**Kick-off: five-axis, two-arm take-out robot for injection moulding machines**

Moulders with 100 to 250 t machines want parts and runners taken out separately and set down beside the press, without an operator at the gate. We will build 600 robots a year. Factory cost is to stay under €5,500.

**Work**
- Part hand: 5 kg including its tool, centre of mass up to 100 mm in front of the tool face. It must turn the part from upright to level within 0.5 s.
- Runner hand: 0.5 kg.
- Strokes: 1,250 mm along the traverse, 350 mm crosswise for each arm, 800 mm vertical, ending at least 550 mm below the mounting face.
- The arms must work as close as 125 mm apart, centre to centre.
- Speeds: 2 m/s traverse, 1.2 m/s crosswise, 1.6 m/s vertical.
- Three shifts, 15,000 hours, in a dry moulding hall inside a fenced cell.

**Fits**
- Fixed platen: four M16 holes on 270 × 100 mm.
- Customers' tools: two M6 screws 48 mm apart.
- Supply: 230 V single phase, 3 kVA at most; air at 5 to 6 bar.
- Moulding machine: 50-pole EUROMAP 67 connection.

**Limits**
- In every position, within 2.5 m along the traverse and 1.7 m across it, and no higher than 1.8 m above the mounting face, because of hall cranes.
- Mass 320 kg at most.
- An arm must not fall when power fails. The mould must not be able to close on an arm, even if the controller is at fault.

**Our shop**
We are an automation builder with sheet-metal, machining and assembly departments. Two welders serve all our products, and €60,000 is available for tooling on the whole robot.

## Design

**Two arms under a low crane**

The robot stands on the fixed platen, reaches over the mould and carries its load out sideways. A six-axis arm has one hand, so it would fetch part and runner one after the other, or need a special double tool for each mould. I choose a traverse beam, a carriage and a crosswise beam with two slides, each with its own vertical arm. That makes five servo axes.

The height limit shapes the arms. A one-piece arm must still fill its upper guide when lowered. That guide ends 841 mm above the mounting face, so with 800 mm of stroke the arm stands 1,641 mm high, or about 1,740 mm with its cable chain. It fits, with 60 mm to spare. A two-stage telescope gives 900 mm of stroke and stands 1,600 mm high including the chain, so I take it despite its extra rail. Each stage moves 450 mm. A belt round two pulleys on the first stage is held to the slide on one run and to the second stage on the other, so the tool moves twice as far without another motor.

The 125 mm spacing decides the arms' handedness. A slide plate is 168 mm wide, so two arms of the same hand could never come closer than that. Mirrored, with their second stages facing, they come to 109 mm when the buffer between the slides meets. Both slides share two size 15 rails, which saves a pair of rails and serves the cost aim.

**Carrying a load that hangs off one side**

With the product arm fully out and the runner arm beside it, the overhang twists the traverse beam: 9.81 × (32 × 0.885 + 27 × 0.655 + 20 × 0.53) ≈ 555 N m, with estimated masses. An open section would twist badly, so I use a closed steel tube, 200 × 110 × 8 mm. Over the 620 mm beyond its last bolts it turns about 0.0002 rad, or 0.2 mm at the arm. A 12 mm wall would add about 32 kg and take the estimated 290 kg just past the mass limit.

The pedestal is welded from 10 mm plates between a 33 mm flange and a 13 mm top plate, and its struts reach 703 mm along the beam. It is the only weldment, because we have two welders. 600 a year make 12 a week; the welding hours are still to be worked out. Flange and top plate are faced after welding. The tube's rail seats are milled; the front rail lies against an edge, and the carriage sets the rear one.

The crosswise beam is a 6063 extrusion, 80 × 120 mm. The loaded product slide, 314 N at 695 mm from the last root bolts, bends it 0.07 mm. Its hollow middle also returns the two crosswise belts. The stages are extrusions too, and one first stage serves either arm.

**Five drives**

At 2 m/s a ball screw of 20 mm lead would turn at 6,000 rpm, twice the motors' speed, so the traverse uses a 5M toothed belt, and the other four axes use the same tooth. On the traverse the belt is fixed and the motor rides on the carriage, which keeps the belt to about 2.1 m, with its loop round the pulley.

- **Traverse:** 750 W, 5:1, 48 teeth give 2.4 m/s, 297 N rated and 891 N peak. About 118 kg moves, so it accelerates at up to 7.5 m/s², before friction and the rotor's inertia.
- **Crosswise:** 400 W, 5:1, 30 teeth give 1.5 m/s and 253 N rated. The peak of 759 N could accelerate the loaded 32 kg slide at nearly 24 m/s², before friction and the rotor's inertia.
- **Product lift:** 750 W, 8:1, 32 teeth give 2.0 m/s at the tool. Allowing 8 kg for each stage, the belt holds 9.81 × (8 + 2 × 13) = 334 N, against 713 N rated.
- **Runner lift:** the same drive with 400 W holds 245 N, against 379 N.

With a pretension of 20 N per mm of width, the belts' two runs pull with 800 N on the crosswise reducers' shafts and with 1,000 to 1,400 N on the others. Their bearings are rated for 1,050 and 1,900 N over 20,000 hours with the belt at mid-shaft, so the 90 mm reducers are sunk into their walls to bring it there. On the crosswise shafts it runs 5 mm farther out, which their margin covers: at least 1,050 × 22 / 27 ≈ 856 N remain.

Only the lifts can fall, so only they have spring-applied brakes. The product arm's load is 334 N × 20 mm / 2π ≈ 1.1 N m at its motor.

At the traverse ends, a carriage at full speed carries ½ × 118 × 2.4² = 340 J, and the drive adds 22 J over 25 mm. Shock absorbers of 400 J sit behind the beam. The 38 J to spare rest on an estimated mass without the rotor, so the carriage must be weighed: above 131 kg, rotor included, it needs larger ones.

**Turning the part, gripping the runner**

A sixth servo could turn the wrist, but two end positions are enough. An air cylinder of 40 mm bore on a 23 mm lever costs less. It pushes the plate upright with about 13 N m at 5 bar; the static load is 5 × 9.81 × 0.118 = 5.8 N m. Stop screws set both ends. The runner gripper has two jaws with a vee and teeth, worked by a 16 mm cylinder.

**Covers, lines and assembly**

The small caps and slide covers are ABS mouldings with draft. The hood is 344 mm deep and has openings on three sides, which would need an expensive mould with slides. I thermoform it and trim it with a router, to protect the tooling budget. Brackets and slide plates are milled aluminium; boxes, trays and chain brackets are bent 2 mm steel.

Five drag chains carry the lines: one behind the traverse beam, two behind the crosswise beam and one over each arm. The drive unit rides under the hood, so only supply, signals, earth and air cross the traverse chain. Motors, reducers, guides, belts, chains and air parts are bought.

Assembly starts with pedestal, beam and rails, then carriage and traverse drive. The crosswise beam, its drives and the arms follow as units built on the bench. Crosswise belts come next: each end is clamped in the open, then a draw screw behind the slide plate pulls the two ends together. The slides' chains, air parts and covers follow, then the electrics, and last the hood and the caps. The wrist pins are held by E-clips, so the wrist comes apart for service.

**Check against the brief**

- **Payloads:** 5 kg met statically. At 100 mm offset, upward acceleration must stay below about 12 m/s², and crosswise acceleration with the part level below about 18 m/s², or the plate leaves its stop. 0.5 kg in the gripper: to be tested on real runners.
- **Turning time:** designed for 0.4 s; to be tested with the throttles set.
- **Strokes:** met, 1,400, 425 and 900 mm for 1,250, 350 and 800. A slide has its whole 425 mm only with the other at its far end. The wrist pivot goes 647 mm below the mounting face, for 550.
- **Spacing:** met for 125 mm; the switch trips at 111 mm.
- **Speeds:** met, 2.4, 1.5 and 2.0 m/s for 2, 1.2 and 1.6.
- **15,000 hours:** the reducers' output bearings are rated for 20,000 at a catalogue speed, with which the cycle's mean must be compared; belts, idler bearings, guides and chains are to be tested.
- **Platen, tool and EUROMAP 67 connections:** met, with four 17 mm holes on 270 × 100 mm, two M6 threads 48 mm apart and 50 poles.
- **Supply:** voltage and air met; the wrist's torque above holds at 5 bar. The 3 kVA is to be tested over a working cycle: the motors' shaft ratings add to 2.7 kW and the 24 V supply to 0.15 kW, so with losses all five at once could pass it. The controller must therefore cap the axes' combined power so that the robot never draws more than 3 kVA, which may lengthen the cycle; this cap isn't in the model yet.
- **Size:** met, 2.22 m along, 1.49 m across and 1.60 m high for 2.5, 1.7 and 1.8, including the chains' loops at the ends of travel.
- **Mass:** 290 kg by estimate; to be weighed.
- **Falling arms:** both lifts have brakes; their torque has yet to be specified, above the 1.1 N m load; holding to be tested.
- **Mould closing:** designed in; to be tested. Force-guided relays pass the arms' up switches and the drop-zone switch to the machine without the controller's logic. If the switches' lines ran by way of the drive unit's plugs, a fault there could report a lowered arm as up. Each of the three switches therefore has a lead of its own, which passes under the drive unit and runs unbroken to the relays. Faults in the drive unit still belong in the test.
- **Tooling:** not costed. The €60,000 has to pay for four ABS moulds, the hood's form and the extrusion dies.
- **Factory cost:** not costed; parts and tooling must be priced before release, against €5,500 and €60,000. Shared rails, the air wrist, the common first stage and the thermoformed hood serve it.

Two weak spots remain. The belts run open, so the robot depends on the cell's fence. The polyurethane buffers take 19 J in 10 mm, while the loaded product slide at full speed carries 36 J and the product arm ½ × 8 × 1² + ½ × 13 × 2² = 30 J; they are for slow overruns only. This stays open: the slides' and lifts' stops need shock absorbers for these energies and the drives' push.

design.py (build123d, millimetres) builds the pieces and their assembly, and ends with product, the parts list, where each made piece names the folder of its shop programs. Its other words: bodies: what moves as one, the first standing still; joins: how the copies of a body hold; joints: a tree, each at 0 in the pose drawn; flexible: thin and springy; stops: copies that meet at the end of a range; loops: pins that close a linkage; couples: gears, screws, belts and cables; cables: drawn only; order: each copy with the way it comes from, and how far; show: about six seconds of the product at work; stands: false if it is held, hung or bolted down; mounted: what a wall, door or bench holds; edge: stands at a table's edge; yearly: how many are made in a year; spec: the ratings, loads, sizes and flows of such a product; drives: what moves each axis; tools: tool points with their payload. Part 1 of 5:

FILE: design.py
"""Five-axis take-out robot for injection moulding machines: one traverse, two crosswise slides, two telescopic arms."""

import math
from collections import defaultdict, namedtuple
from contextlib import contextmanager

from build123d import *


def grid(us, vs):
    return [(u, v) for u in us for v in vs]


def row(first, pitch, count):
    return [first + k * pitch for k in range(count)]


def about(middle, span):
    return middle - span / 2, middle + span / 2


def square(side, u=0, v=0):
    return grid(about(u, side), about(v, side))


# ---------------------------------------------------------------- standard parts
PITCH = {3: 0.5, 4: 0.7, 5: 0.8, 6: 1, 8: 1.25, 10: 1.5}  # ISO 261, coarse
CLEAR = {3: 3.4, 4: 4.5, 5: 5.5, 6: 6.6, 8: 9, 10: 11}  # ISO 273, medium
SINK = {4: (7.5, 4.5), 5: (9.5, 5.5), 6: (11, 6.5), 8: (14, 9), 10: (17.5, 11)}  # counterbore and its depth
CAP_HEAD = {3: 5.5, 4: 7, 5: 8.5, 6: 10, 8: 13, 10: 16}  # ISO 4762
BUTTON_HEAD = {3: (5.7, 1.65), 4: (7.6, 2.2), 5: (9.5, 2.75), 6: (10.5, 3.3)}  # ISO 7380
KEY_SIZE = {3: 2, 4: 2.5, 5: 3, 6: 4, 8: 6, 10: 8}
WASHERS = {6: (6.4, 12, 1.6)}  # ISO 7089: bore, rim, thickness
NUTS, THIN_NUTS = {4: (7, 3.2), 5: (8, 4.7)}, {4: (7, 2), 5: (8, 2.5), 8: (13, 4), 27: (32, 8)}  # ISO 4032, ISO 4035: across flats, thickness
HEX_HEAD, E_CLIP = (7, 2.8), (6, 12, 0.7)  # ISO 4017 M4: across flats, height; DIN 6799: groove, rim, thickness
CLINCH = {3: (4.2, 6.3, 1.5), 4: (5.4, 7.9, 2)}  # self-clinching nuts: hole, body, height
LEAD_IN, PRESS, DOWEL_PLAY = 0.5, 0.02, 0.2  # a pressed pin's hole is reamed under size; the piece that it locates has play
BEARING_BORE, BEARING_D, BEARING_W, BEARING_SPLIT = 10, 22, 6, 13.8  # 6900-2RS
BEARING_PLAY, BEARING_FLOAT = 0.03, 0.1  # room for retaining compound round the outer rings; an axle stands proud of the inner rings

Guide = namedtuple("Guide", "rail_w rail_h screw sink sink_depth height gap width length span thread")
GUIDE_15 = Guide(15, 12.5, 4, 7.5, 5.3, 24, 4.5, 34, 57, 26, 6)  # EGR15U rail, EGH15CA block
GUIDE_20 = Guide(20, 15.5, 5, 9.5, 8.5, 28, 6, 42, 69, 32, 7)  # EGR20 rail, EGH20CA block
GUIDE_25 = Guide(23, 22, 6, 11, 9, 40, 5.5, 48, 84, 35, 8)  # HGR25 rail, HGH25CA block
RAIL_PITCH = 60

Servo = namedtuple("Servo", "side pilot circle shaft shaft_l screw flange")
SERVO_60 = Servo(60, 50, 70, 14, 30, 4, 8)  # 60 frame
SERVO_80 = Servo(80, 70, 90, 19, 35, 5, 10)  # 80 frame
Reducer = namedtuple("Reducer", "servo side length pilot circle screw shaft collar reach key key_top end_screw pulley_l")
REDUCER_70 = Reducer(SERVO_60, 70, 66, 52, 62, 5, 16, 8, 36, 5, 10.3, 5, 22)  # PLPE070 face, DIN 6885 key
REDUCER_90 = Reducer(SERVO_80, 90, 115, 68, 80, 6, 22, 10, 46, 6, 13.8, 8, 37)  # PLPE090 face, DIN 6885 key
TRAVERSE_MOTOR_L, CROSS_MOTOR_L, PRODUCT_MOTOR_L, RUNNER_MOTOR_L = 125, 100, 140, 135
PLUG_W, PLUG_H, PLUG_IN, PLUG_OUT = 18, 12, 26, 6  # motor sockets, from each end; plugs of the drive unit

Belt = namedtuple("Belt", "pitch teeth pulley_d groove depth back width")
LIFT_BELT = Belt(5, 32, 49.8, 3.1, 2.2, 1.5, 25)  # HTD 5M in polyurethane, 3.6 thick; its high-flex steel cords bend backward round 30 mm
TRAVERSE_BELT = LIFT_BELT._replace(teeth=48, pulley_d=75.3)  # the same kind of belt on a larger pulley
CROSS_BELT = LIFT_BELT._replace(teeth=30, pulley_d=46.6, width=20)  # also the doubling belts
BELT_SQUEEZE = 0.1  # of a belt's back, in its anchors and clamps
TRAVERSE_RATIO, CROSS_RATIO, LIFT_RATIO = 5, 5, 8  # of the planetary reducers
BELT_PULL = 40  # newtons a mm of belt width that the amplifiers' torque limits allow; with 20 of pretension a run stays under the belt's 65

TRAVERSE_RANGE = [-30, 1370]
PRODUCT_CROSS_RANGE, RUNNER_CROSS_RANGE = [-150, 275], [-293, 132]
STAGE_STROKE = 450  # of each stage: the tool goes twice as far
FLIP_ANGLE, JAW_STROKE = 90, 6
OVERRUN, CROSS_OVERRUN = 3, 2  # from the end of a stroke to its buffer
BUFFER_D, BUFFER_L, BUFFER_STUD = 20, 25, 10  # polyurethane: it takes 19 J in 10 mm
BUFFER_BLOCK, BUFFER_OUT, BUFFER_BLOCK_SCREWS = (25, 20, 80), 15, grid((0,), (-42, -71))

# ---------------------------------------------------------------- pedestal: origin under the middle of the base flange
FLANGE_L, FLANGE_W, FLANGE_T, FLANGE_R = 324, 176, 33, 8
PLATEN_HOLES, PLATEN_HOLE_D = grid((-135, 135), (-50, 50)), 17  # for M16
FLANGE_WINDOW = (150, 90, 15)
WALL_T, WALL_GAP = 10, 140
PEDESTAL_H, TOP_T, FACING = 401, 13, 2  # FACING is milled off the flange and the top plate after welding
WALL_TOP = PEDESTAL_H - TOP_T
FOOT_X, HEEL_X, STRUT_X, KNEE_Z, STRUT_Z = 156, -196, 703, 92, 343
WINDOW_X, WINDOW_TOP, WINDOW_LOW, WINDOW_APEX = 134, 301, 153, 465
CROSS_WALL_X, TIE_X, TIE_H = 102, 597, 54
BEAM_BOLTS = grid((-150, 160, 340, 510, 660), (-42, 42))
BEAM_DOWELS = grid((-150, 660), (0,))
SPARE_BOX_HOLE = (278, 190)
PEDESTAL_EARTH = (560, TOP_T / 2)  # in the top plate's rear edge

# ---------------------------------------------------------------- traverse beam: origin on its top face, over the pedestal's
BEAM_W, BEAM_H, BEAM_WALL, BEAM_R = 200, 110, 8, 10
BEAM_ENDS, BEAM_TOP = (-298, 1616), PEDESTAL_H + BEAM_H
SEAT_W, SEAT_DEPTH = 26, 2  # milled rail seats
TRAVERSE_GAUGE, TRAVERSE_RAIL_X, TRAVERSE_RAIL_L = 130, 634, 1836
TRAVERSE_RAIL_HOLES = row(-900, RAIL_PITCH, 31)
SHIPPING_HOLES = grid((-230, 430, 856, 1100, 1465), (0,))  # for the shipping frame; they also hold the tube flat while its seats are milled
SPARE_BEAM_HOLES = grid((856, 1465), (84,))
TRAVERSE_BELT_Y = -17
END_BLOCK_X, END_BLOCK_T, END_BLOCK_H, END_BLOCK_W = (-265, 1567), 25, 20, 80
END_BLOCK_BOLTS = (TRAVERSE_BELT_Y, 31)
# The robot is hoisted on three slings, with both slides run in: a DIN 580 M10 eye bolt in each end block, and an M8 at the crosswise beam's tip. They come out before it runs.
END_BLOCK_EYE, CROSS_EYE = (0, 12), (-68, -995)
# A shock absorber behind each end of the beam stops the loaded carriage from full speed, with the drive still pushing.
ABSORBER_D, ABSORBER_L, ABSORBER_STROKE, ABSORBER_CAP, ABSORBER_NOSE, ABSORBER_AXIS = 27, 110, 25, (20, 8), 7, (118, -2)
MOUNT_L, MOUNT_Z, MOUNT_SCREWS = 60, (-42, 18), grid((-18, 18), (-28,))
STRIKER_AT, STRIKER_SIZE, STRIKER_SCREWS = (-10, 116), (80, 25, 70), grid((-28, 28), (0,))
TRANSPORT_TRAVEL, TRANSPORT_LOCK_Z = 800, -20  # for the hoist, an M10 screw through the striker pins the carriage to the beam, between the slings
ZONE_LANES, ZONE_FLAG, ZONE_FLAG_SPAN = (15, 32), (200, 15, 8), 180  # an arm may go down only over the mould or over the drop zone
ZONE_FLAGS = [(-25, ZONE_LANES[0]), *grid(row(600, 202, 4), ZONE_LANES[1:])]
CAP_L, CAP_LAP, CAP_R, CAP_RAKE, CAP_SCREWS, CAP_SCREW_IN = 56, 12, 12, 24, (-35, 35), 6
SHELL, DRAFT = 3, 1  # moulded covers
TRAY_X, TRAY_L, TRAY_W, TRAY_Z, TRAY_BACK, TRAY_LIP = 890, 556, 112, -106, 50, 14
TRAY_SCREWS, TRAY_EARTH = grid(row(38, 160, 4), (38,)), (14, 38)
SHEET, BEND_R = 2, 2
Chain = namedtuple("Chain", "width depth radius side skin")
TRAVERSE_CHAIN, CROSS_CHAIN, ARM_CHAIN = Chain(64, 35, 92, 5, 5), Chain(50, 40, 101, 5, 5), Chain(42, 31, 96, 5, 4)
TRAVERSE_CHAIN_X, TRAVERSE_CHAIN_Y, TRAVERSE_CHAIN_LEGS = 1030, 170, (865, 110)
TRAVERSE_CHAIN_SCREWS = grid((-95,), (-18, 18))

# ---------------------------------------------------------------- control box: origin in the middle of its back
BOX_L, BOX_H, BOX_D, BOX_X, BOX_Z = 650, 186, 100, 285, 293
BOX_GAP, EARTH_SCREW, LID_EARTH = 5, (70, -58), (70, -40)
BOX_SCREWS = [(-295, -65), (-295, 65), (20, 70), (229, 5)]
LID_LIP, LID_SCREWS, LID_SCREW_Y = 16, (-280, 0, 280), 93
LID_END_SCREWS, SPARE_BOX_NUTS, FLOOR_PLUGS = grid((LID_SCREW_Y,), (-60, 60)), [(280, -22), (290, -42)], grid((60, 145), (50,))
DIN_X, DIN_L, DIN_SCREWS = -60, 410, grid((-195, 195), (0,))  # EN 60715 rail 35 x 7.5
SWITCHGEAR = {"Breaker": (-222, 36, 85, 70), "Contactor": (-175, 45, 78, 80), "Power supply": (-48, 105, 90, 59),
              "Terminal row": (47, 80, 50, 42), "Interlock relay": (115, 52, 72, 66)}  # place, width, height, depth
CONTACTOR_PITCH = 47  # two in series
SAFETY_RELAY, END_RAIL_AT, END_RAIL_L, END_RAIL_SCREWS = (23, 99, 120), (53, -38), 50, grid((-17, 17), (0,))  # deeper than the box, it lies on a rail on the end wall
FILTER_AT, FILTER_SIZE, FILTER_SPAN = (172, 0), (50, 85, 40), 100
BOARD_L, BOARD_W, BOARD_T, BOARD_HOLES, BOARD_LIFT = 100, 70, 1.6, grid((-45, 45), (-30, 30)), 8
BOX_BOARD_AT, BOARD_INLET = (250, 48), (41, 0)
SOCKETS, SOCKET_Y, SOCKET_D, SOCKET_SPAN = {"Pendant socket": -275, "Mains socket": -222}, 40, 24, 26
MACHINE_SOCKET_AT, MACHINE_SOCKET, MACHINE_SOCKET_HOLES = (-130, 45), (74, 46), grid((-46, 46), (-21, 21))  # 50 poles in a size 32 A housing, as EUROMAP 67 has it
REGULATOR_AT, REGULATOR_SPAN = (46, 10), 54
STOP_AT, STOP_D = (-275, 40), 22
GROMMET_D, GROMMET_BORE, BOX_OUTLET, BOX_PLUG, PLUG_D = 30, 24, (200, 70), (52, 42), 44
ENTRY_HOLES = [((0, -5), 10), ((0, 5.5), 9), ((8, 0), 4), ((-8, 0), 4), ((5.5, 11), 3), ((12, -3), 3), ((8.5, -7), 3)]  # mains, signals, two earth wires and three switch leads
INTERLOCK_LEADS = [(-20, 44, 180), (-10, 41, 148.2), (20, 24, 145)]  # drop zone, product arm, runner arm: place on the interlock relays, and lane in the traverse chain
CORNER_GAP, GASKET_W, GASKET_T = 0.3, 7, 3

# ---------------------------------------------------------------- carriage: origin on top of its plate
CARRIAGE_T, CARRIAGE_X, CARRIAGE_Y = 21, (-232, 142), (-90, 130)  # levelled plate, ground flat and parallel on both sides
CARRIAGE_TOP = BEAM_TOP - SEAT_DEPTH + GUIDE_25.height + CARRIAGE_T
TRAVERSE_BLOCKS, BLOCK_SINK = grid((-183, 105), about(0, TRAVERSE_GAUGE)), 8.5
DRIVE_WALL, IDLER_OUT = 6, 22.5  # from a drive's front to the face of its sunken reducer, and to the middle of its belt
TRAVERSE_DRIVE_X, TRAVERSE_DRIVE_Z, BRACKET_T, BRACKET_FOOT, BRACKET_SPAN = 28, 70, 18, 24, 192
BRACKET_Y = TRAVERSE_BELT_Y + IDLER_OUT
BELT_WINDOW = (-56, 112, -36, 27)
IDLER_D, IDLER_RIM, IDLER_W, IDLER_LIP, IDLER_BORE = 40, 43, 29, 1.5, 19
RETURN_RIM, RETURN_W, RETURN_OUT = 52, 24, 15
AXLE_COLLAR, IDLER_FOOT, RETURN_FOOT, SPIGOT_D, SPIGOT_L = 13.5, 25, 18, 10, 2
ANCHOR_W, ANCHOR_L, ANCHOR_BED, TAKE_UP = 43, 43, 10, 5
ANCHOR_SCREWS, DRAW_SCREWS, PAD_T, BELT_END = grid((22, 37), (-17, 17)), grid(about(0, 33), (6,)), 3, 1
CLAMP_L, CLAMP_EDGES, CLAMP_T, CLAMP_BED, CLAMP_SCREWS = 36, (-12, 19), 6, 20.6, grid((-7.5, 7.5), (14,))
CLAMP_GAP, CLAMP_SLACK, SPACER_SCREWS, SPACER_DRAW = 6, 2, grid((-5.5, 5.5), (-6,)), 3.5  # a draw screw closes the gap between a belt's two ends
SWITCH_L, ZONE_SWITCH_X, SWITCH_GAP = 60, -90, 1.5  # M8 x 1 proximity switches, set to half their range
DRIVE_UNIT_X, DRIVE_UNIT_Y, DRIVE_UNIT_Z = (-128, -25), (-5, 225), (42, 240)
DRIVE_UNIT_SCREWS, DRIVE_UNIT_EAR, UPRIGHT_SCREWS = grid((-14, 234), (130, 232)), 4, grid((-114,), (8, 58, 112))
UPRIGHT_Y, UPRIGHT_H, UPRIGHT_T, UPRIGHT_NOTCH, UPRIGHT_FOOT = (-21, 242), 244, 4, 28, 28
HOOD_BOARD_AT, RESISTOR_AT, RESISTOR_SPAN = (178, 100), (178, 180), 84
MANIFOLD_AT, CARRIAGE_EARTH = (-98, -30), (-60, 112)
FANS, FAN_SIDE, FAN_T, FAN_SPAN, GRILLE_D = [(-170 + 92 * k, 243 - 28 * k) for k in range(3)], 80, 25, 71.5, 80
FAN_PLATE_Y, FAN_PLATE_X, FAN_FOOT_SCREWS = -52, (-122, 60), grid((-100, 40), (-70,))
HOOD_X, HOOD_Y, HOOD_Z, HOOD_R, HOOD_DRAFT = (-240, 146), (-93.8, 290), (-20, 324), 22, 2
HOOD_BROW, HOOD_KNEE, HOOD_BROW_R = 24, 70, 70
HOOD_SCREWS, HOOD_SIDE_SCREW = grid((-92, 80), (-11,)), (100, -11)
HOOD_STEPS, HOOD_GAP_Y = [(-150, 112), (-168, 112), (-168, 180)], 54
CHAIN_TUNNEL = (132, 208, 30)
TOW_SCREWS, TOW_X, TOW_REACH = grid((104, 128), (108,)), (92, 138), 205

# ---------------------------------------------------------------- crosswise beam: origin in the middle of its rail face, over the traverse beam's axis
CROSS_X, CROSS_Z, CROSS_W, CROSS_H, CROSS_ENDS = -175, 656, 80, 120, (-1030, -30)
CROSS_WALL, CROSS_WEB, CROSS_CORNER = 5, 33, 23
CROSS_GAUGE, CROSS_RAIL_Y, CROSS_RAIL_L = 100, -568, 894
CROSS_RAIL_HOLES = row(-420, RAIL_PITCH, 15)
CROSS_STOP_X = -11  # a buffer block at each end of the beam's top; it is also the flag of the slide's home switch
CROSS_PORTS = grid((-15, -65), (-48, 48))
CROSS_BELT_X, CROSS_BELT_Z, CROSS_DRIVE_Y, TIP_Y = -15, (13, -13), (12, 90), -1060
ROOT_T = CROSS_Z - CROSS_H / 2 - CARRIAGE_TOP
ROOT_Y, ROOT_SHOULDER = (-210, 50), (39, -84)
ROOT_FENCE = (6, 3)  # the beam is pushed against it, which sets it square
ROOT_BEAM_BOLTS = grid((-12, -68), (-190, -130, -72, -46))
ROOT_BOLTS = [(28, -73), (28, -38), *grid((-30, 0), (-10, 24))]
ROOT_DOWELS = [(-15, 7), (28, -55)]
STAND_W, STAND_L, STAND_H, STAND_LEG, STAND_TOP = 84, 76, 100, 14, 10
STAND_SCREWS = grid((-35, 35), (-31, 31))
HOLDER_W, HOLDER_L, HOLDER_T, HOLDER_FOOT = 66, 42, 14, 12
INNER_FLANGE_T, INNER_HUB, OUTER_FLANGE_T = 1.5, (26, 8), 3  # of the crosswise drive pulleys, whose shafts stand upright
HOLDER_Z = CROSS_BELT_Z[0] + RETURN_OUT
TIP_CAP_L, TIP_CAP_X, TIP_CAP_H, TIP_CAP_R = 72, (-84, 4), 130, 14
TIP_BOSS_X, TIP_BOSS_H, TIP_BOSS_Y, TIP_BOSS_R = 33, 92, (-68, 4), 9
CROSS_TRAY_Y, CROSS_TRAY_L, CROSS_TRAY_W, CROSS_TRAY_DROP = -530, 940, 88, 28
CROSS_TRAY_SCREWS = grid(row(-420, 210, 5), (-16,))
CROSS_CHAIN_ENDS = grid((-70, -40), (-190, 153))  # in the tray
RELIEF_Y, RELIEF_X, RELIEF_SIZE = -120, (-93, -11), (14, 11)  # screws, width and height of the cable clamp

# ---------------------------------------------------------------- arm: origin on the slide plate's front, behind the main rail, level with the crosswise beam;
# y runs toward the other arm, so the runner arm is the product arm's mirror image
PRODUCT_Y, RUNNER_Y = -735, -362
SLIDE_T, BELT_OUT = 12, 37.5  # the lift belt's middle stands BELT_OUT in front of the plate
ARM_X = CROSS_X + GUIDE_15.height + SLIDE_T
SLIDE_Y, SLIDE_Z = (-120, 48), (-88, 319)
SLIDE_BLOCKS = {hand: grid((outer, 18.5), about(0, CROSS_GAUGE)) for hand, outer in ((1, -86.5), (-1, -66.5))}
MAIN_BLOCKS = grid((0,), (0, 150))
LIFT_DRIVE_Y, LIFT_DRIVE_Z = -75, 160
DRIVE_PLATE_T, DRIVE_PLATE_Y, DRIVE_PLATE_H, DRIVE_PLATE_SCREWS = BELT_OUT - IDLER_OUT, (-48, 49), 134, grid((-35, -2), (-57, 57))
CROSS_CLAMP_Y = -84  # where the belt's ends meet
HOME_SWITCH, UP_SWITCH, FLAG_W, FLAG_T = (-62, 76), (32, 104), 14, 2
LIFT_STOP_Y = 32  # two buffers meet the first stage's end plates, one going down and one going up
SLIDE_STOP_AT, SLIDE_STOP, SLIDE_STOP_SCREWS = (28, 78), (45, 40, 20), grid((-11, 11), (0,))  # meets the buffer on the crosswise beam
LEAST_SPACING = 227  # of the slides, where the buffer between them meets: the arms are then 109 apart, and its switch trips 2 mm before
SPACING_ROOT, SPACING_BAR, SPACING_SCREWS, SPACING_SWITCH_Y, SPACING_FINGER = 24, (20, 30), grid((36,), (-8, 8)), 115, (-34, -22)
POST_Y, POST_Z, POST_L, POST_X, POST_SCREWS, POST_WALL = (-53, -30), 11, 88, 82, (-15, 15), 12
STAGE_X, STAGE_D, STAGE_1_W, STAGE_2_W = GUIDE_20.height, 36, 30, 40
STAGE_FRONT, STAGE_MID = STAGE_X + STAGE_D, STAGE_X + STAGE_D / 2
STAGE_2_Y = STAGE_1_W / 2 + GUIDE_15.height + STAGE_2_W / 2
STAGE_1_Z, STAGE_1_L, HEAD_L, HEAD_Y, END_T, END_SINK = 290, 766, 56, 25, 10, 3
STAGE_1_PORTS, STAGE_2_PORTS = [(-12, -9), (12, -9), (-12, 9)], grid((-11, 11), (-14, 14))
ARM_RAIL_L, ARM_RAIL_HOLES, STAGE_BLOCKS = 760, row(-360, RAIL_PITCH, 13), (-330, -210)
DOUBLING_Y, DOUBLING_SPAN = 15, STAGE_1_L + HEAD_L
ARM_L, ARM_COVER_X, ARM_COVER_Y, ARM_COVER_LIP, ARM_COVER_T = STAGE_1_L + 2 * (HEAD_L + END_T), 105, (-14, 50), 32, 1.5
ARM_COVER_SCREWS = (-6, 34)
CHEVRONS, CHEVRON_W, CHEVRON_H, CHEVRON_T = row(392, -25, 3), 36, 26, 8
STAGE_2_RAIL_Z, STAGE_2_TOP, WRIST_Z, GRIPPER_Z = 284, 742, -186, -199
STAGE_ANCHOR_Z, STAGE_ANCHOR_L, STAGE_ANCHOR_SCREWS = 616, 40, grid((3,), (-11, 11))
UP_FLAG_SCREWS = grid((-7, 7), (UP_SWITCH[1],))
TOP_BRACKET_Z, TOP_BRACKET_SCREWS, LINK_L, LINK_SCREWS = (-62, 36, 62), [(-7, -52), (7, -52), (0, -20)], 40, grid((-15, 15), (8,))
JUNCTION_Y, JUNCTION_Z, JUNCTION_L, JUNCTION_W, JUNCTION_H = -40, 262, 154, 156, 57
JUNCTION_SCREWS, JUNCTION_LID_SCREWS = grid((-55, 55), (16, 44)), grid((-65, -30), (49,))
JUNCTION_INLETS, JUNCTION_VENT, JUNCTION_EARTH, WAY_D = grid((-100, -134), (-52, 52)), (0, 30), (-75, 0), 20
VALVE_X, VALVE_SPAN, UNIT_X, UNIT_Y, UNIT_SCREWS = -45, 76, -105, 14, grid((-17, 17), (0,))
VALVE_SCREWS = grid((VALVE_X,), about(0, VALVE_SPAN))
ARM_CHAIN_Z, ARM_CHAIN_SCREWS = 848, (16, 40)
CROSS_CHAIN_X, CROSS_CHAIN_Y, CROSS_CHAIN_LEGS, CROSS_CHAIN_SCREWS = -171, -293, (281, 328), (-20, 20)
COVER_X, COVER_Y, COVER_Z, COVER_R = (-178, 78.3), (-127, -27), (-91, 330), 10
COVER_WAIST, COVER_TUCK, COVER_CHIN = 150, 12, (28, -58)
COVER_EDGE = [(-200, 265), (-142, 265), (-142, 223), (-28, 223), (-28, 92), (4, -20)]
COVER_SCREWS, SPACER_L, GAUGE_SPACER_L, GAUGES, GAUGE_SIDE, GAUGE_T = [(-44, 85), (-41, -63)], 75, 40, grid((-81,), (239, 277)), 32, 33
COVER_SIDE_HOLE = (16, -50)
LOUVRES, LOUVRE_W, LOUVRE_TOP = [(-162 + 15 * k, 34 + 4 * k) for k in range(6)], 3, 308

# ---------------------------------------------------------------- wrist and gripper: origin under the middle of the second stage
WRIST_W, WRIST_FRONT, WRIST_BACK, WRIST_CHEEK, WRIST_ROOF, WRIST_WALL = 54, -24, 26, 5, 12, 4
WRIST_TAPER, WRIST_WINDOW, WRIST_MOUTH, PIVOT, LUG_R = -142, (33, -151), -185, (-22, -217), 8
CYLINDER_PIVOT, CRANK, PIN_D, PIN_PLAY = (5, -45), 23, 8, 0.05
FLIP_STOPS, FLIP_STOP_H = grid((-26, 26), (28, -21)), 7  # stop screws on the plate's back: the upper pair sets it upright, the lower pair level
FLIP_W, FLIP_Y, FLIP_Z, FLIP_FOOT, FLIP_NOTCH = 60, (-18, -9), (-39, 36), (30, 9), (26, 14)
TOOL_HOLES, BUSH_D, BUSH_L, EYE_W = grid((-24, 24), (-10,)), 10, 10, 16  # the tool's M6 screws may reach 13 behind the face
VACUUM_PORT, VACUUM_BOSS_D, VACUUM_BOSS_H = (20, -52), 10, 3  # an M5 fitting seats on each end of the port (ISO 16030), the tool's on the boss
CROSSPIECE_X, CROSSPIECE_W, CROSSPIECE_H, CROSSPIECE_GROOVE = (-36, 44), 46, 24, (9, 14)
STEM_W, STEM_D, STEM_END, STEM_SPIGOT, STEM_BORE = 28, 25, -182, (24, 18), 10.5
STEM_FLOOR, STEM_SLOT_TOP, STEM_SLOT_W, STEM_POCKET_TOP, STEM_POCKET_W = -120, -130, 17, -30, 21
JAW_PIVOT, JAW_CRANK, JAW_SLOT_ANGLE, JAW_L, JAW_W, JAW_T, JAW_TAIL_T = -176, 16, 35, 43, 14, 20, 5
JAW_PIN, DRIVE_PIN = 4, 3
JAW_VEE_Z, JAW_VEE_W, JAW_VEE_DEPTH = -33, 14, 3  # centres the sprue
JAW_GAPS, JAW_GAP_W, JAW_GAP_DEPTH = row(-6, 4, 4), 3.1, 4  # the teeth between them lie across the sprue and bite into it


# ================================================================ features
CUT = Mode.SUBTRACT
ALONG = {"x": Vector(1, 0, 0), "y": Vector(0, 1, 0), "z": Vector(0, 0, 1)}


def point(axis, spot, level):
    """A spot (u, v) across an axis, at a level along it."""
    u, v = spot
    return {"x": (level, u, v), "y": (u, level, v), "z": (u, v, level)}[axis]


def across(axis, level):
    return {"x": Plane.YZ.offset(level), "y": Plane.XZ.offset(-level), "z": Plane.XY.offset(level)}[axis]


def outline(plane, corners):
    """A sketch through corners (u, v), or (u, v, radius) where they are rounded."""
    with BuildSketch(plane) as sketch:
        Polygon(*[c[:2] for c in corners], align=None)
        for u, v, *radius in corners:
            if radius and radius[0]:
                fillet(sketch.vertices().sort_by_distance((u, v, 0))[0], radius[0])
    return sketch.sketch


def frame(us, vs, radius=0):
    return [(us[0], vs[0], radius), (us[1], vs[0], radius), (us[1], vs[1], radius), (us[0], vs[1], radius)]


def prism(axis, corners, start, end, mode=Mode.ADD):
    extrude(outline(across(axis, min(start, end)), corners), abs(end - start), dir=ALONG[axis], mode=mode)


def block(xs, ys, zs, mode=Mode.ADD):
    prism("z", frame(xs, ys), *zs, mode)


def rounds(axis, spots, d, start, end, mode=Mode.ADD):
    with BuildSketch(across(axis, min(start, end))) as sketch:
        with Locations(*spots):
            Circle(d / 2)
    extrude(sketch.sketch, abs(end - start), dir=ALONG[axis], mode=mode)


def slots(axis, spots, length, width, angle, start, end):
    with BuildSketch(across(axis, min(start, end))) as sketch:
        with Locations(*spots):
            SlotOverall(length, width, rotation=angle)
    extrude(sketch.sketch, abs(end - start), dir=ALONG[axis], mode=CUT)


def drill(axis, spots, d, start, end):
    rounds(axis, spots, d, start, end, CUT)


def clearance(axis, spots, size, start, end, sunk=False):
    """Holes for screws whose heads lie at start, or are sunk there."""
    drill(axis, spots, CLEAR[size], start, end)
    if sunk:
        drill(axis, spots, SINK[size][0], start, start + math.copysign(SINK[size][1], end - start))


def tap(axis, spots, size, start, end, blind=False):
    """Tapped holes; a blind one is drilled three pitches deeper."""
    drill(axis, spots, size, start, end)
    if blind:
        drill(axis, spots, round(size - PITCH[size] + 0.01, 1), end, end + math.copysign(3 * PITCH[size], end - start))


def seat(axis, spots, d, start, end):
    """Reamed or bored holes, H7, with a lead-in at start."""
    drill(axis, spots, d, start, end)
    with Locations(*[Plane(point(axis, spot, start), z_dir=ALONG[axis] * (end - start)) for spot in spots]):
        Cone(d / 2 + LEAD_IN, d / 2, LEAD_IN, align=(Align.CENTER, Align.CENTER, Align.MIN), mode=CUT)


def nut_holes(axis, spots, size, start, end):
    """Holes for self-clinching nuts: the sheet is too thin to tap."""
    drill(axis, spots, CLINCH[size][0], start, end)


def axle_seats(axis, spots, start, end, blind=False):
    tap(axis, spots, 6, start, end, blind)
    seat(axis, spots, SPIGOT_D, start, start + math.copysign(SPIGOT_L + 0.2, end - start))


def turned(corners):
    """A body of revolution about z through corners (radius, z)."""
    revolve(outline(Plane.XZ, corners), Axis.Z)


def folded(axis, path, start, end, t=SHEET, r=BEND_R):
    """Sheet that lies to the left of a path, with an inner radius r at each bend."""
    path = [Vector(*p) for p in path]
    ways = [(b - a).normalized() for a, b in zip(path, path[1:])]
    near, far = [], []
    for p, before, after in zip(path, ways[:1] + ways, ways + ways[-1:]):
        turn = before.cross(after).Z
        left = (Vector(-before.Y, before.X) + Vector(-after.Y, after.X)) / (1 + before.dot(after))
        radii = (0, 0) if abs(turn) < 1e-6 else (r + t, r) if turn > 0 else (r, r + t)
        near.append((p.X, p.Y, radii[0]))
        far.append((p.X + t * left.X, p.Y + t * left.Y, radii[1]))
    prism(axis, near + far[::-1], start, end)


def rounded_shell(faces, radius, inset):
    """The convex body inside planes (point, outward normal) with every edge rounded, or the room `inset` inside it."""
    with BuildPart() as core:
        Box(1500, 1500, 1500)
        for spot, normal in faces:
            normal = Vector(normal).normalized()
            split(bisect_by=Plane(Vector(spot) - normal * radius, z_dir=normal), keep=Keep.BOTTOM)
        offset(amount=radius - inset, kind=Kind.ARC)
    return core.part


def handed(hand):
    if hand < 0:
        mirror(about=Plane.XZ, mode=Mode.REPLACE)


def slope(degrees):
    return math.tan(math.radians(degrees))


def bolt_square(circle, u=0, v=0):
    return square(circle / math.sqrt(2), u, v)


def moved(spots, u=0, v=0):
    return [(a + u, b + v) for a, b in spots]


def block_screws(guide, middles):
    return [spot for u, v in middles for spot in square(guide.span, u, v)]


def idler_span(belt):
    return belt.pulley_d + 2 * belt.back + IDLER_D


TRAVERSE_IDLER_Z = BEAM_TOP + ANCHOR_BED + TRAVERSE_BELT.back + IDLER_D / 2 - CARRIAGE_TOP
LIFT_IDLER_Y = -(STAGE_1_W / 2 + ANCHOR_BED + LIFT_BELT.back + IDLER_D / 2)
LOOP_IN, LOOP_OUT = CROSS_BELT.pulley_d / 2, CROSS_BELT.pulley_d / 2 + CROSS_BELT.back
DOUBLING_X = STAGE_FRONT + RETURN_OUT
CLAMP_SCREW_X = DOUBLING_X + CLAMP_SCREWS[0][1]
CLAMP_RISE = CROSS_BELT.back - BELT_SQUEEZE
CLAMP_SPACER_T = GUIDE_15.height - CROSS_BELT_X - LOOP_IN - CLAMP_RISE
CLAMP_PITCH = CLAMP_L + CLAMP_GAP
POST_FACE = DOUBLING_Y - LOOP_IN - CLAMP_RISE - CLAMP_SPACER_T
BEND = SHEET + BEND_R
TRAVERSE_RAIL_SCREWS = grid([TRAVERSE_RAIL_X + x for x in TRAVERSE_RAIL_HOLES], about(0, TRAVERSE_GAUGE))
CROSS_RAIL_SCREWS = grid([CROSS_RAIL_Y + y for y in CROSS_RAIL_HOLES], about(0, CROSS_GAUGE))
ZONE_FLAG_SCREWS = [(u, y) for x, y in ZONE_FLAGS for u in about(x, ZONE_FLAG_SPAN)]
BEAM_CAP_SCREWS = grid((BEAM_ENDS[0] + CAP_SCREW_IN, BEAM_ENDS[1] - CAP_SCREW_IN), CAP_SCREWS)
BRACKET_BOLTS = grid(about(TRAVERSE_DRIVE_X, BRACKET_SPAN), (BRACKET_Y + BRACKET_T / 2,))
FAN_SCREWS = [spot for x, z in FANS for spot in square(FAN_SPAN, x, z)]
ABSORBER_REACH = ABSORBER_CAP[1] + ABSORBER_STROKE + ABSORBER_NOSE  # from its tip to its mount
MOUNT_X = [STRIKER_AT[0] + end + way * (STRIKER_SIZE[0] / 2 + OVERRUN + ABSORBER_REACH + MOUNT_L / 2) for end, way in zip(TRAVERSE_RANGE, (-1, 1))]
MOUNT_BOLTS = [spot for x in MOUNT_X for spot in moved(MOUNT_SCREWS, x, ABSORBER_AXIS[1])]
LIMIT_SWITCHES = grid(about(STRIKER_AT[0], STRIKER_SIZE[0] + 2 * (ABSORBER_REACH + 1)), STRIKER_AT[1:])  # they sense the mounts, 1 mm before an absorber is met
SLIDE_STOP_FACE = SLIDE_STOP_AT[0] - SLIDE_STOP[1] / 2 - CROSS_OVERRUN - BUFFER_L
CROSS_STOPS = [(PRODUCT_Y + PRODUCT_CROSS_RANGE[0] + SLIDE_STOP_FACE, 1), (RUNNER_Y + RUNNER_CROSS_RANGE[1] - SLIDE_STOP_FACE, -1)]  # a buffer's foot, and the way it looks
LIFT_STOPS = [(STAGE_1_Z + way * (ARM_L / 2 - END_T - OVERRUN - BUFFER_L) - run, way) for way, run in ((1, STAGE_STROKE), (-1, 0))]
CROSS_STOP_SCREWS = [(CROSS_STOP_X, y + way * v) for y, way in CROSS_STOPS for _, v in BUFFER_BLOCK_SCREWS]
LIFT_STOP_SCREWS = [(LIFT_STOP_Y, z + way * v) for z, way in LIFT_STOPS for _, v in BUFFER_BLOCK_SCREWS]
LIFT_IDLERS = grid((LIFT_IDLER_Y - LIFT_DRIVE_Y,), about(0, idler_span(LIFT_BELT)))
ZONE_SWITCHES = grid((ZONE_SWITCH_X,), ZONE_LANES)
JUNCTION_FLOOR_SCREWS = [*VALVE_SCREWS, *moved(UNIT_SCREWS, UNIT_X, UNIT_Y), *moved(UNIT_SCREWS, UNIT_X, -UNIT_Y)]
SOCKET_SCREWS = [spot for x in SOCKETS.values() for spot in square(SOCKET_SPAN, x, SOCKET_Y)] + moved(MACHINE_SOCKET_HOLES, *MACHINE_SOCKET_AT)
REGULATOR_SCREWS = grid(about(REGULATOR_AT[0], REGULATOR_SPAN), REGULATOR_AT[1:])
FILTER_SCREWS = grid(FILTER_AT[:1], about(FILTER_AT[1], FILTER_SPAN))
BOX_BACK_SCREWS = [*moved(DIN_SCREWS, DIN_X), *FILTER_SCREWS, EARTH_SCREW, *SPARE_BOX_NUTS]
RESISTOR_SCREWS = grid(about(RESISTOR_AT[0], RESISTOR_SPAN), RESISTOR_AT[1:])
ARM_CHAIN_X = STAGE_FRONT - 2 * ARM_CHAIN.radius + ARM_CHAIN.depth / 2  # middle of the rear leg
CROSS_CHAIN_SCREW_X = CROSS_CHAIN_X + 15
ANCHOR_H = ANCHOR_BED + LIFT_BELT.back - BELT_SQUEEZE
ANCHOR_GROOVES = row(9.5, LIFT_BELT.pitch, 7)
HOLDER_Y = CROSS_ENDS[0]
HOLDER_H = TIP_CAP_H / 2 - SHELL - HOLDER_Z - HOLDER_FOOT * slope(DRAFT) - 0.1


def belt_end_holes(middle, way):
    """Along a belt whose ends meet at `middle`: the screws of the fixed end, and the middle and length of the slot for the end that is drawn, which lies toward `way`."""
    (first, _), (last, _) = SPACER_SCREWS
    fixed = [middle - way * CLAMP_PITCH / 2 + u for u in (first, last)]
    return fixed, middle + way * (CLAMP_PITCH + CLAMP_SLACK - CLAMP_GAP) / 2, last - first + CLAMP_GAP + CLAMP_SLACK + CLEAR[5]


# ================================================================ pedestal
def make_base_flange():
    with BuildPart() as part:
        prism("z", frame(about(0, FLANGE_L), about(0, FLANGE_W), FLANGE_R), 0, FLANGE_T)
        length, width, radius = FLANGE_WINDOW
        prism("z", frame(about(0, length), about(0, width), radius), 0, FLANGE_T, CUT)
        drill("z", PLATEN_HOLES, PLATEN_HOLE_D, 0, FLANGE_T)
    return part.part


def make_side_plate(carries_box=False):
    with BuildPart() as part:
        prism("y", [(-FOOT_X, FLANGE_T), (FOOT_X, FLANGE_T), (FOOT_X, KNEE_Z, 25), (STRUT_X, STRUT_Z, 35), (STRUT_X, WALL_TOP), (HEEL_X, WALL_TOP)], 0, WALL_T)
        prism("y", [(WINDOW_X, WINDOW_LOW, 16), (WINDOW_APEX, WINDOW_TOP, 32), (WINDOW_X, WINDOW_TOP, 24)], 0, WALL_T, CUT)
        if carries_box:
            tap("y", [*moved(BOX_SCREWS, BOX_X, BOX_Z), SPARE_BOX_HOLE], 6, 0, WALL_T)
    return part.part


def make_rear_side_plate():
    return make_side_plate(carries_box=True)


def make_cross_wall():
    with BuildPart() as part:
        block(about(0, WALL_T), about(0, WALL_GAP), (FLANGE_T - WALL_TOP, 0))
    return part.part


def make_strut_tie():
    with BuildPart() as part:
        block(about(0, WALL_T), about(0, WALL_GAP), (-TIE_H, 0))
    return part.part


def make_top_plate():
    with BuildPart() as part:
        prism("z", frame((HEEL_X - 4, STRUT_X + 4), about(0, FLANGE_W), 3), 0, TOP_T)
        clearance("z", BEAM_BOLTS, 8, 0, TOP_T)
        seat("z", BEAM_DOWELS, PIN_D - PRESS, TOP_T, 0)
        tap("y", [PEDESTAL_EARTH], 4, FLANGE_W / 2, FLANGE_W / 2 - 8, blind=True)
    return part.part


# ================================================================ traverse beam
def make_traverse_beam():
    with BuildPart() as part:
        prism("x", frame(about(0, BEAM_W), (-BEAM_H, 0), BEAM_R), *BEAM_ENDS)
        prism("x", frame(about(0, BEAM_W - 2 * BEAM_WALL), (BEAM_WALL - BEAM_H, -BEAM_WALL), BEAM_R - BEAM_WALL), *BEAM_ENDS, CUT)
        datum = (GUIDE_25.rail_w - TRAVERSE_GAUGE) / 2  # the front rail is pushed against this edge; the carriage sets the rear one
        for ys in ((datum - SEAT_W, datum), about(TRAVERSE_GAUGE / 2, SEAT_W)):
            block(BEAM_ENDS, ys, (-SEAT_DEPTH, 0), CUT)
        tap("z", TRAVERSE_RAIL_SCREWS, 6, 0, -BEAM_WALL)
        tap("z", grid(END_BLOCK_X, END_BLOCK_BOLTS) + SHIPPING_HOLES, 8, 0, -BEAM_WALL)
        tap("z", ZONE_FLAG_SCREWS + BEAM_CAP_SCREWS, 4, 0, -BEAM_WALL)
        tap("z", BEAM_BOLTS + SHIPPING_HOLES, 8, -BEAM_H, BEAM_WALL - BEAM_H)
        tap("z", SPARE_BEAM_HOLES, 6, -BEAM_H, BEAM_WALL - BEAM_H)
        seat("z", BEAM_DOWELS, PIN_D + DOWEL_PLAY, -BEAM_H, BEAM_WALL - BEAM_H)
        tap("y", moved(TRAY_SCREWS, TRAY_X, TRAY_Z), 5, BEAM_W / 2, BEAM_W / 2 - BEAM_WALL)
        tap("y", moved([TRAY_EARTH], TRAY_X, TRAY_Z), 4, BEAM_W / 2, BEAM_W / 2 - BEAM_WALL)
        tap("y", [*MOUNT_BOLTS, (STRIKER_AT[0] + TRANSPORT_TRAVEL, TRANSPORT_LOCK_Z)], 10, BEAM_W / 2, BEAM_W / 2 - BEAM_WALL)
    return part.part


def beam_cap_body(inset):
    """Origin in the middle of the tube's end; the skirt laps over the tube."""
    y, z, end = BEAM_W / 2 + SHELL + 0.1, BEAM_H / 2 + SHELL + 0.02, CAP_L - CAP_LAP
    faces = [((0, 0, z), (slope(DRAFT), 0, 1)), ((0, 0, -z), (slope(3), 0, -1)), ((0, y, 0), (slope(8), 1, 0)), ((0, -y, 0), (slope(8), -1, 0)),
             ((end, 0, z), (BEAM_H, 0, -CAP_RAKE)), ((-CAP_L, 0, 0), (-1, 0, 0))]
    return rounded_shell(faces, CAP_R, inset)


def make_beam_cap(drilled=True):
    with BuildPart() as part:
        add(beam_cap_body(0))
        add(beam_cap_body(SHELL), mode=CUT)
        split(bisect_by=across("x", -CAP_LAP))
        if drilled:
            clearance("z", grid((-CAP_SCREW_IN,), CAP_SCREWS), 4, 0, BEAM_H)
    return part.part


def make_end_block():
    """Holds one end of the traverse belt, and takes an eye bolt for the hoist."""
    with BuildPart() as part:
        front, back = about(0, END_BLOCK_W)
        prism("x", [(front, 0), (back, 0), (back, END_BLOCK_H, 2), (front, END_BLOCK_H, 6)], *about(0, END_BLOCK_T))
        clearance("z", grid((0,), END_BLOCK_BOLTS), 8, END_BLOCK_H, 0, sunk=True)
        clearance("x", moved(DRAW_SCREWS, TRAVERSE_BELT_Y), 5, *about(0, END_BLOCK_T))
        tap("z", [END_BLOCK_EYE], 10, END_BLOCK_H, 0)
    return part.part


MOUNT_W = 2 * ABSORBER_AXIS[0] - BEAM_W


def make_absorber_mount():
    """Origin on the absorber's axis; its thread is M27 x 1.5."""
    with BuildPart() as part:
        block(about(0, MOUNT_L), about(0, MOUNT_W), MOUNT_Z)
        tap("x", [(0, 0)], ABSORBER_D, *about(0, MOUNT_L))
        clearance("y", MOUNT_SCREWS, 10, MOUNT_W / 2, -MOUNT_W / 2, sunk=True)
    return part.part


def make_striker():
    """Hangs under the carriage plate and meets the shock absorbers."""
    with BuildPart() as part:
        length, width, height = STRIKER_SIZE
        block(about(0, length), about(0, width), (-height, 0))
        tap("z", STRIKER_SCREWS, 10, 0, -22, blind=True)
        clearance("y", [(0, BEAM_TOP + TRANSPORT_LOCK_Z - CARRIAGE_TOP + CARRIAGE_T)], 10, *about(0, width))
    return part.part


def make_zone_flag():
    with BuildPart() as part:
        length, width, height = ZONE_FLAG
        block(about(0, length), about(0, width), (0, height))
        clearance("z", grid(about(0, ZONE_FLAG_SPAN), (0,)), 4, height, 0, sunk=True)
    return part.part


def make_chain_tray():
    with BuildPart() as part:
        folded("x", [(0, TRAY_BACK), (0, 0), (TRAY_W, 0), (TRAY_W, TRAY_LIP)], 0, TRAY_L)
        clearance("y", TRAY_SCREWS, 5, 0, SHEET)
        clearance("y", [TRAY_EARTH], 4, 0, SHEET)
        clearance("z", moved(TRAVERSE_CHAIN_SCREWS, TRAVERSE_CHAIN_X - TRAY_X, TRAVERSE_CHAIN_Y - BEAM_W / 2), 4, 0, SHEET)
    return part.part

# ================================================================ control box
def make_control_box():
    with BuildPart() as part:
        x, z = BOX_L / 2, BOX_H / 2
        folded("x", [(BOX_D, z), (0, z), (0, -z), (BOX_D, -z)], BEND - x, x - BEND)
        folded("z", [(-x, BOX_D), (-x, 0), (x, 0), (x, BOX_D)], BEND - z, z - BEND)
        for way in (1, -1):  # the walls lap at the corners
            block((-x, x), (BEND + 1, BOX_D), (way * (z - SHEET), way * z))
            block((way * (x - SHEET), way * x), (BEND + 1, BOX_D), about(0, BOX_H - 2 * (SHEET + CORNER_GAP)))
        clearance("y", BOX_SCREWS, 6, 0, SHEET)
        nut_holes("y", BOX_BACK_SCREWS, 4, 0, SHEET)
        nut_holes("y", moved(BOARD_HOLES, *BOX_BOARD_AT), 3, 0, SHEET)
        nut_holes("z", grid(LID_SCREWS, (LID_SCREW_Y,)), 4, -z, z)
        nut_holes("x", LID_END_SCREWS, 4, -x, x)
        drill("z", [BOX_OUTLET], GROMMET_D, 0, z)
        drill("z", FLOOR_PLUGS, GROMMET_D, -z, 0)
        drill("x", [BOX_PLUG], PLUG_D, 0, x)
        nut_holes("x", moved(END_RAIL_SCREWS, *END_RAIL_AT), 4, 0, x)
        prism("z", frame(*[about(middle, size + 1) for middle, size in zip(MACHINE_SOCKET_AT, MACHINE_SOCKET)], 3), -z, 0, CUT)
        drill("z", grid(SOCKETS.values(), (SOCKET_Y,)), SOCKET_D + 0.5, -z, 0)
        nut_holes("z", SOCKET_SCREWS, 3, -z, 0)
        nut_holes("x", REGULATOR_SCREWS, 4, -x, 0)
    return part.part


LID_Y = BOX_D + BEND


def make_box_lid():
    with BuildPart() as part:
        x, z = BOX_L / 2 + SHEET, BOX_H / 2 + SHEET
        folded("x", [(-LID_LIP, -z), (0, -z), (0, z), (-LID_LIP, z)], BEND - x, x - BEND)
        folded("z", [(x, -LID_LIP), (x, 0), (-x, 0), (-x, -LID_LIP)], BEND - z, z - BEND)
        clearance("z", grid(LID_SCREWS, (LID_SCREW_Y - LID_Y,)), 4, -z, z)
        clearance("x", moved(LID_END_SCREWS, -LID_Y), 4, -x, x)
        drill("y", [STOP_AT], STOP_D + 0.3, -SHEET, 0)
        nut_holes("y", [LID_EARTH], 4, -SHEET, 0)
    return part.part


def make_relay_board():
    with BuildPart() as part:
        prism("z", frame(about(0, BOARD_L), about(0, BOARD_W)), 0, BOARD_T)
        drill("z", BOARD_HOLES, 3.2, 0, BOARD_T)
    return part.part


# ================================================================ belt drives
def pulley_teeth(belt):
    """The section of the toothed bar: round grooves with flared mouths."""
    tip, corners = belt.pulley_d / 2, []
    middle = tip - belt.depth + belt.groove / 2
    for k in range(belt.teeth):
        turn = 360 * k / belt.teeth
        mouth = math.degrees(0.58 * belt.groove / tip)
        groove = [Vector(middle, 0) + Vector(0, -belt.groove / 2).rotate(Axis.Z, -a) for a in (15, 50, 90, 130, 165)]
        spots = [Vector(tip, 0).rotate(Axis.Z, -mouth), *groove, Vector(tip, 0).rotate(Axis.Z, mouth)]
        corners += [tuple(p.rotate(Axis.Z, turn))[:2] for p in spots]
    return corners


def make_pulley(belt, reducer):
    with BuildPart() as part:
        prism("z", pulley_teeth(belt), 0, reducer.pulley_l)
        drill("z", [(0, 0)], reducer.shaft, 0, reducer.pulley_l)
        chamfer(part.edges().filter_by(GeomType.CIRCLE), LEAD_IN)
        block((0, reducer.key_top), about(0, reducer.key), (0, reducer.pulley_l), CUT)
    return part.part


def make_traverse_pulley():
    return make_pulley(TRAVERSE_BELT, REDUCER_90)


def make_lift_pulley():
    return make_pulley(LIFT_BELT, REDUCER_90)


def make_cross_pulley():
    return make_pulley(CROSS_BELT, REDUCER_70)


END_WASHER_D, END_WASHER_T = 30, 3


def make_end_washer():
    with BuildPart() as part:
        bore, rim = CLEAR[REDUCER_90.end_screw] / 2, END_WASHER_D / 2
        turned([(bore, 0), (rim, 0), (rim, END_WASHER_T - 0.5), (rim - 0.5, END_WASHER_T), (bore, END_WASHER_T)])
    return part.part


def inner_flange_profile():
    (hub, length), rim = INNER_HUB, RETURN_RIM / 2
    return [(hub / 2, 0), (hub / 2, length - INNER_FLANGE_T), (rim, length - INNER_FLANGE_T), (rim, length)]


INNER_FLANGE_BORE = REDUCER_70.shaft + 0.2


def make_inner_flange():
    """Its hub stands on the shaft's shoulder and keeps the pulley clear of the reducer's screws."""
    with BuildPart() as part:
        length = INNER_HUB[1]
        turned([(INNER_FLANGE_BORE / 2, 0), *inner_flange_profile(), (INNER_FLANGE_BORE / 2, length)])
        block((0, REDUCER_70.key_top), about(0, REDUCER_70.key), (0, length), CUT)
    return part.part


def make_outer_flange():
    """Also the end washer of its shaft."""
    with BuildPart() as part:
        rounds("z", [(0, 0)], RETURN_RIM, 0, OUTER_FLANGE_T)
        clearance("z", [(0, 0)], REDUCER_70.end_screw, 0, OUTER_FLANGE_T)
    return part.part


def roller(d, rim, width):
    """A flanged roller; two bearings are bonded into its middle, side by side against a shoulder."""
    bore, shoulder = (BEARING_D + BEARING_PLAY) / 2, width / 2 - BEARING_W
    turned([(IDLER_BORE / 2, 0), (rim / 2, 0), (rim / 2, IDLER_LIP), (d / 2, IDLER_LIP), (d / 2, width - IDLER_LIP), (rim / 2, width - IDLER_LIP), (rim / 2, width),
            (bore + LEAD_IN, width), (bore, width - LEAD_IN), (bore, shoulder), (IDLER_BORE / 2, shoulder)])


def make_back_idler():
    with BuildPart() as part:
        roller(IDLER_D, IDLER_RIM, IDLER_W)
    return part.part


def make_return_pulley():
    """A stock toothed idler with two flanges."""
    with BuildPart() as part:
        core = CROSS_BELT.pulley_d - 4 * CROSS_BELT.depth
        prism("z", pulley_teeth(CROSS_BELT), IDLER_LIP, RETURN_W - IDLER_LIP)
        drill("z", [(0, 0)], core - 1, 0, RETURN_W)
        roller(core, RETURN_RIM, RETURN_W)
    return part.part


def axle_profile(out, width, foot):
    """Outside of an axle, from its spigot to its tip, for a roller whose middle stands `out` from the seat. The journal is g6."""
    spigot, journal, shoulder, tip = (SPIGOT_D - 0.1) / 2, (BEARING_BORE - 0.01) / 2, out - BEARING_W, out + BEARING_W + BEARING_FLOAT
    step = out - width / 2 - 1
    return [(spigot - 0.3, -SPIGOT_L), (spigot, 0.3 - SPIGOT_L), (spigot, 0), (foot / 2, 0), (foot / 2, step), (AXLE_COLLAR / 2, step), (AXLE_COLLAR / 2, shoulder),
            (journal, shoulder), (journal, tip - 0.4), (journal - 0.4, tip)]


def make_axle(out, width, foot):
    with BuildPart() as part:
        profile = axle_profile(out, width, foot)
        turned([(CLEAR[6] / 2, -SPIGOT_L), *profile, (CLEAR[6] / 2, profile[-1][1])])
    return part.part


def make_idler_axle():
    return make_axle(IDLER_OUT, IDLER_W, IDLER_FOOT)


def make_return_axle():
    return make_axle(RETURN_OUT, RETURN_W, RETURN_FOOT)


def make_belt_anchor():
    """Seven teeth of a traverse or lift belt lie in its grooves, and the pad squeezes its back; two screws in its end draw the belt tight."""
    with BuildPart() as part:
        belt = LIFT_BELT
        block((0, ANCHOR_L), about(0, ANCHOR_W), (0, ANCHOR_H))
        block((0, ANCHOR_L), about(0, belt.width + 1), (ANCHOR_BED, ANCHOR_H), CUT)
        slots("z", grid(ANCHOR_GROOVES, (0,)), belt.width + belt.groove + 0.4, belt.groove, 90, ANCHOR_BED - belt.depth, ANCHOR_H)
        tap("z", ANCHOR_SCREWS, 4, 0, ANCHOR_H)
        tap("x", DRAW_SCREWS, 5, 0, 16, blind=True)
    return part.part


def make_pressure_pad():
    with BuildPart() as part:
        prism("z", frame((0.5, ANCHOR_L), about(0, ANCHOR_W), 2), 0, PAD_T)
        clearance("z", ANCHOR_SCREWS, 4, 0, PAD_T)
    return part.part


def make_buffer_block():
    """Carries a buffer at z = 0: at each end of the crosswise beam, and two on each slide for the first stage."""
    with BuildPart() as part:
        depth, width, length = BUFFER_BLOCK
        block((0, depth), about(0, width), (-length, 0))
        clearance("x", BUFFER_BLOCK_SCREWS, 6, depth, 0, sunk=True)
        tap("z", [(BUFFER_OUT, 0)], 6, 0, -BUFFER_STUD - 2, blind=True)
    return part.part


def make_belt_clamp():
    """Holds seven teeth of a crosswise or doubling belt between a lip and a heel, and squeezes its back; origin on the middle of the belt's inner face."""
    with BuildPart() as part:
        belt = CROSS_BELT
        block(about(0, CLAMP_L), CLAMP_EDGES, (-CLAMP_T, CLAMP_RISE))
        block(about(0, CLAMP_L), about(0, CLAMP_BED), (0, CLAMP_RISE), CUT)
        slots("z", grid(row(-15, belt.pitch, 7), (-2,)), CLAMP_BED + belt.groove + 4, belt.groove, 90, -belt.depth, CLAMP_RISE)
        tap("z", CLAMP_SCREWS, 4, -CLAMP_T, CLAMP_RISE)
    return part.part


def make_clamp_spacer():
    """Is screwed to a belt clamp, with the belt's end between them, before both go to their place. The draw screw passes along it."""
    with BuildPart() as part:
        block(about(0, CLAMP_L), CLAMP_EDGES, (0, CLAMP_SPACER_T))
        clearance("z", CLAMP_SCREWS, 4, CLAMP_SPACER_T, 0, sunk=True)
        tap("z", SPACER_SCREWS, 5, CLAMP_SPACER_T, 0)
        clearance("x", [(SPACER_DRAW, CLAMP_SPACER_T / 2)], 5, *about(0, CLAMP_L))
    return part.part


def reducer_seat(axis, spot, front, back):
    """A 90 frame reducer is sunk into the back of a wall, which brings the middle of its shaft into the plane of the belt."""
    face = front + math.copysign(DRIVE_WALL, back - front)
    drill(axis, [spot], REDUCER_90.side + 1, face, back)
    seat(axis, [spot], REDUCER_90.pilot, face, front)
    clearance(axis, bolt_square(REDUCER_90.circle, *spot), REDUCER_90.screw, front, face)


# ================================================================ carriage
def make_carriage_plate():
    with BuildPart() as part:
        (left, right), (front, back) = CARRIAGE_X, CARRIAGE_Y
        prism("z", [(left, front, 12), (right, front, HOOD_R - 2), (right, back, 12), (left, back, 6)], -CARRIAGE_T, 0)
        prism("z", frame(BELT_WINDOW[:2], BELT_WINDOW[2:], 8.5), -CARRIAGE_T, 0, CUT)
        clearance("z", block_screws(GUIDE_25, TRAVERSE_BLOCKS), 6, 0, -CARRIAGE_T)
        drill("z", block_screws(GUIDE_25, TRAVERSE_BLOCKS), SINK[6][0], 0, -BLOCK_SINK)
        clearance("z", moved(STRIKER_SCREWS, *STRIKER_AT), 10, 0, -CARRIAGE_T, sunk=True)
        clearance("z", ZONE_SWITCHES + LIMIT_SWITCHES, 8, 0, -CARRIAGE_T)
        tap("z", BRACKET_BOLTS + moved(ROOT_BOLTS, CROSS_X), 8, 0, -CARRIAGE_T)
        seat("z", moved(ROOT_DOWELS, CROSS_X), PIN_D - PRESS, 0, -CARRIAGE_T)
        tap("z", moved(STAND_SCREWS, CROSS_X + CROSS_BELT_X, CROSS_DRIVE_Y[1]), 6, 0, -CARRIAGE_T)
        tap("z", UPRIGHT_SCREWS + FAN_FOOT_SCREWS + TOW_SCREWS, 5, 0, -10, blind=True)
        tap("z", moved(UNIT_SCREWS, *MANIFOLD_AT) + [CARRIAGE_EARTH], 4, 0, -8, blind=True)
        tap("y", HOOD_SCREWS, 4, CARRIAGE_Y[0], CARRIAGE_Y[0] + 9, blind=True)
        tap("x", [HOOD_SIDE_SCREW], 4, CARRIAGE_X[1], CARRIAGE_X[1] - 9, blind=True)
    return part.part


def make_traverse_bracket():
    """Carries the traverse drive; its tongue reaches through the carriage plate to the idlers. Origin under the pulley."""
    with BuildPart() as part:
        foot, tongue, head = BRACKET_SPAN / 2 + 12, idler_span(TRAVERSE_BELT) / 2 + 14, REDUCER_90.side / 2 + 7
        half = [(tongue, TRAVERSE_IDLER_Z - 14, 6), (tongue, 0, 7), (foot, 0), (foot, BRACKET_FOOT, 2), (head, BRACKET_FOOT, 10), (head, TRAVERSE_DRIVE_Z + head, 30)]
        prism("y", half + [(-x, *rest) for x, *rest in half[::-1]], 0, BRACKET_T)
        reducer_seat("y", (0, TRAVERSE_DRIVE_Z), 0, BRACKET_T)
        axle_seats("y", grid(about(0, idler_span(TRAVERSE_BELT)), (TRAVERSE_IDLER_Z,)), 0, BRACKET_T)
        clearance("z", grid(about(0, BRACKET_SPAN), (BRACKET_T / 2,)), 8, BRACKET_FOOT, 0)
    return part.part
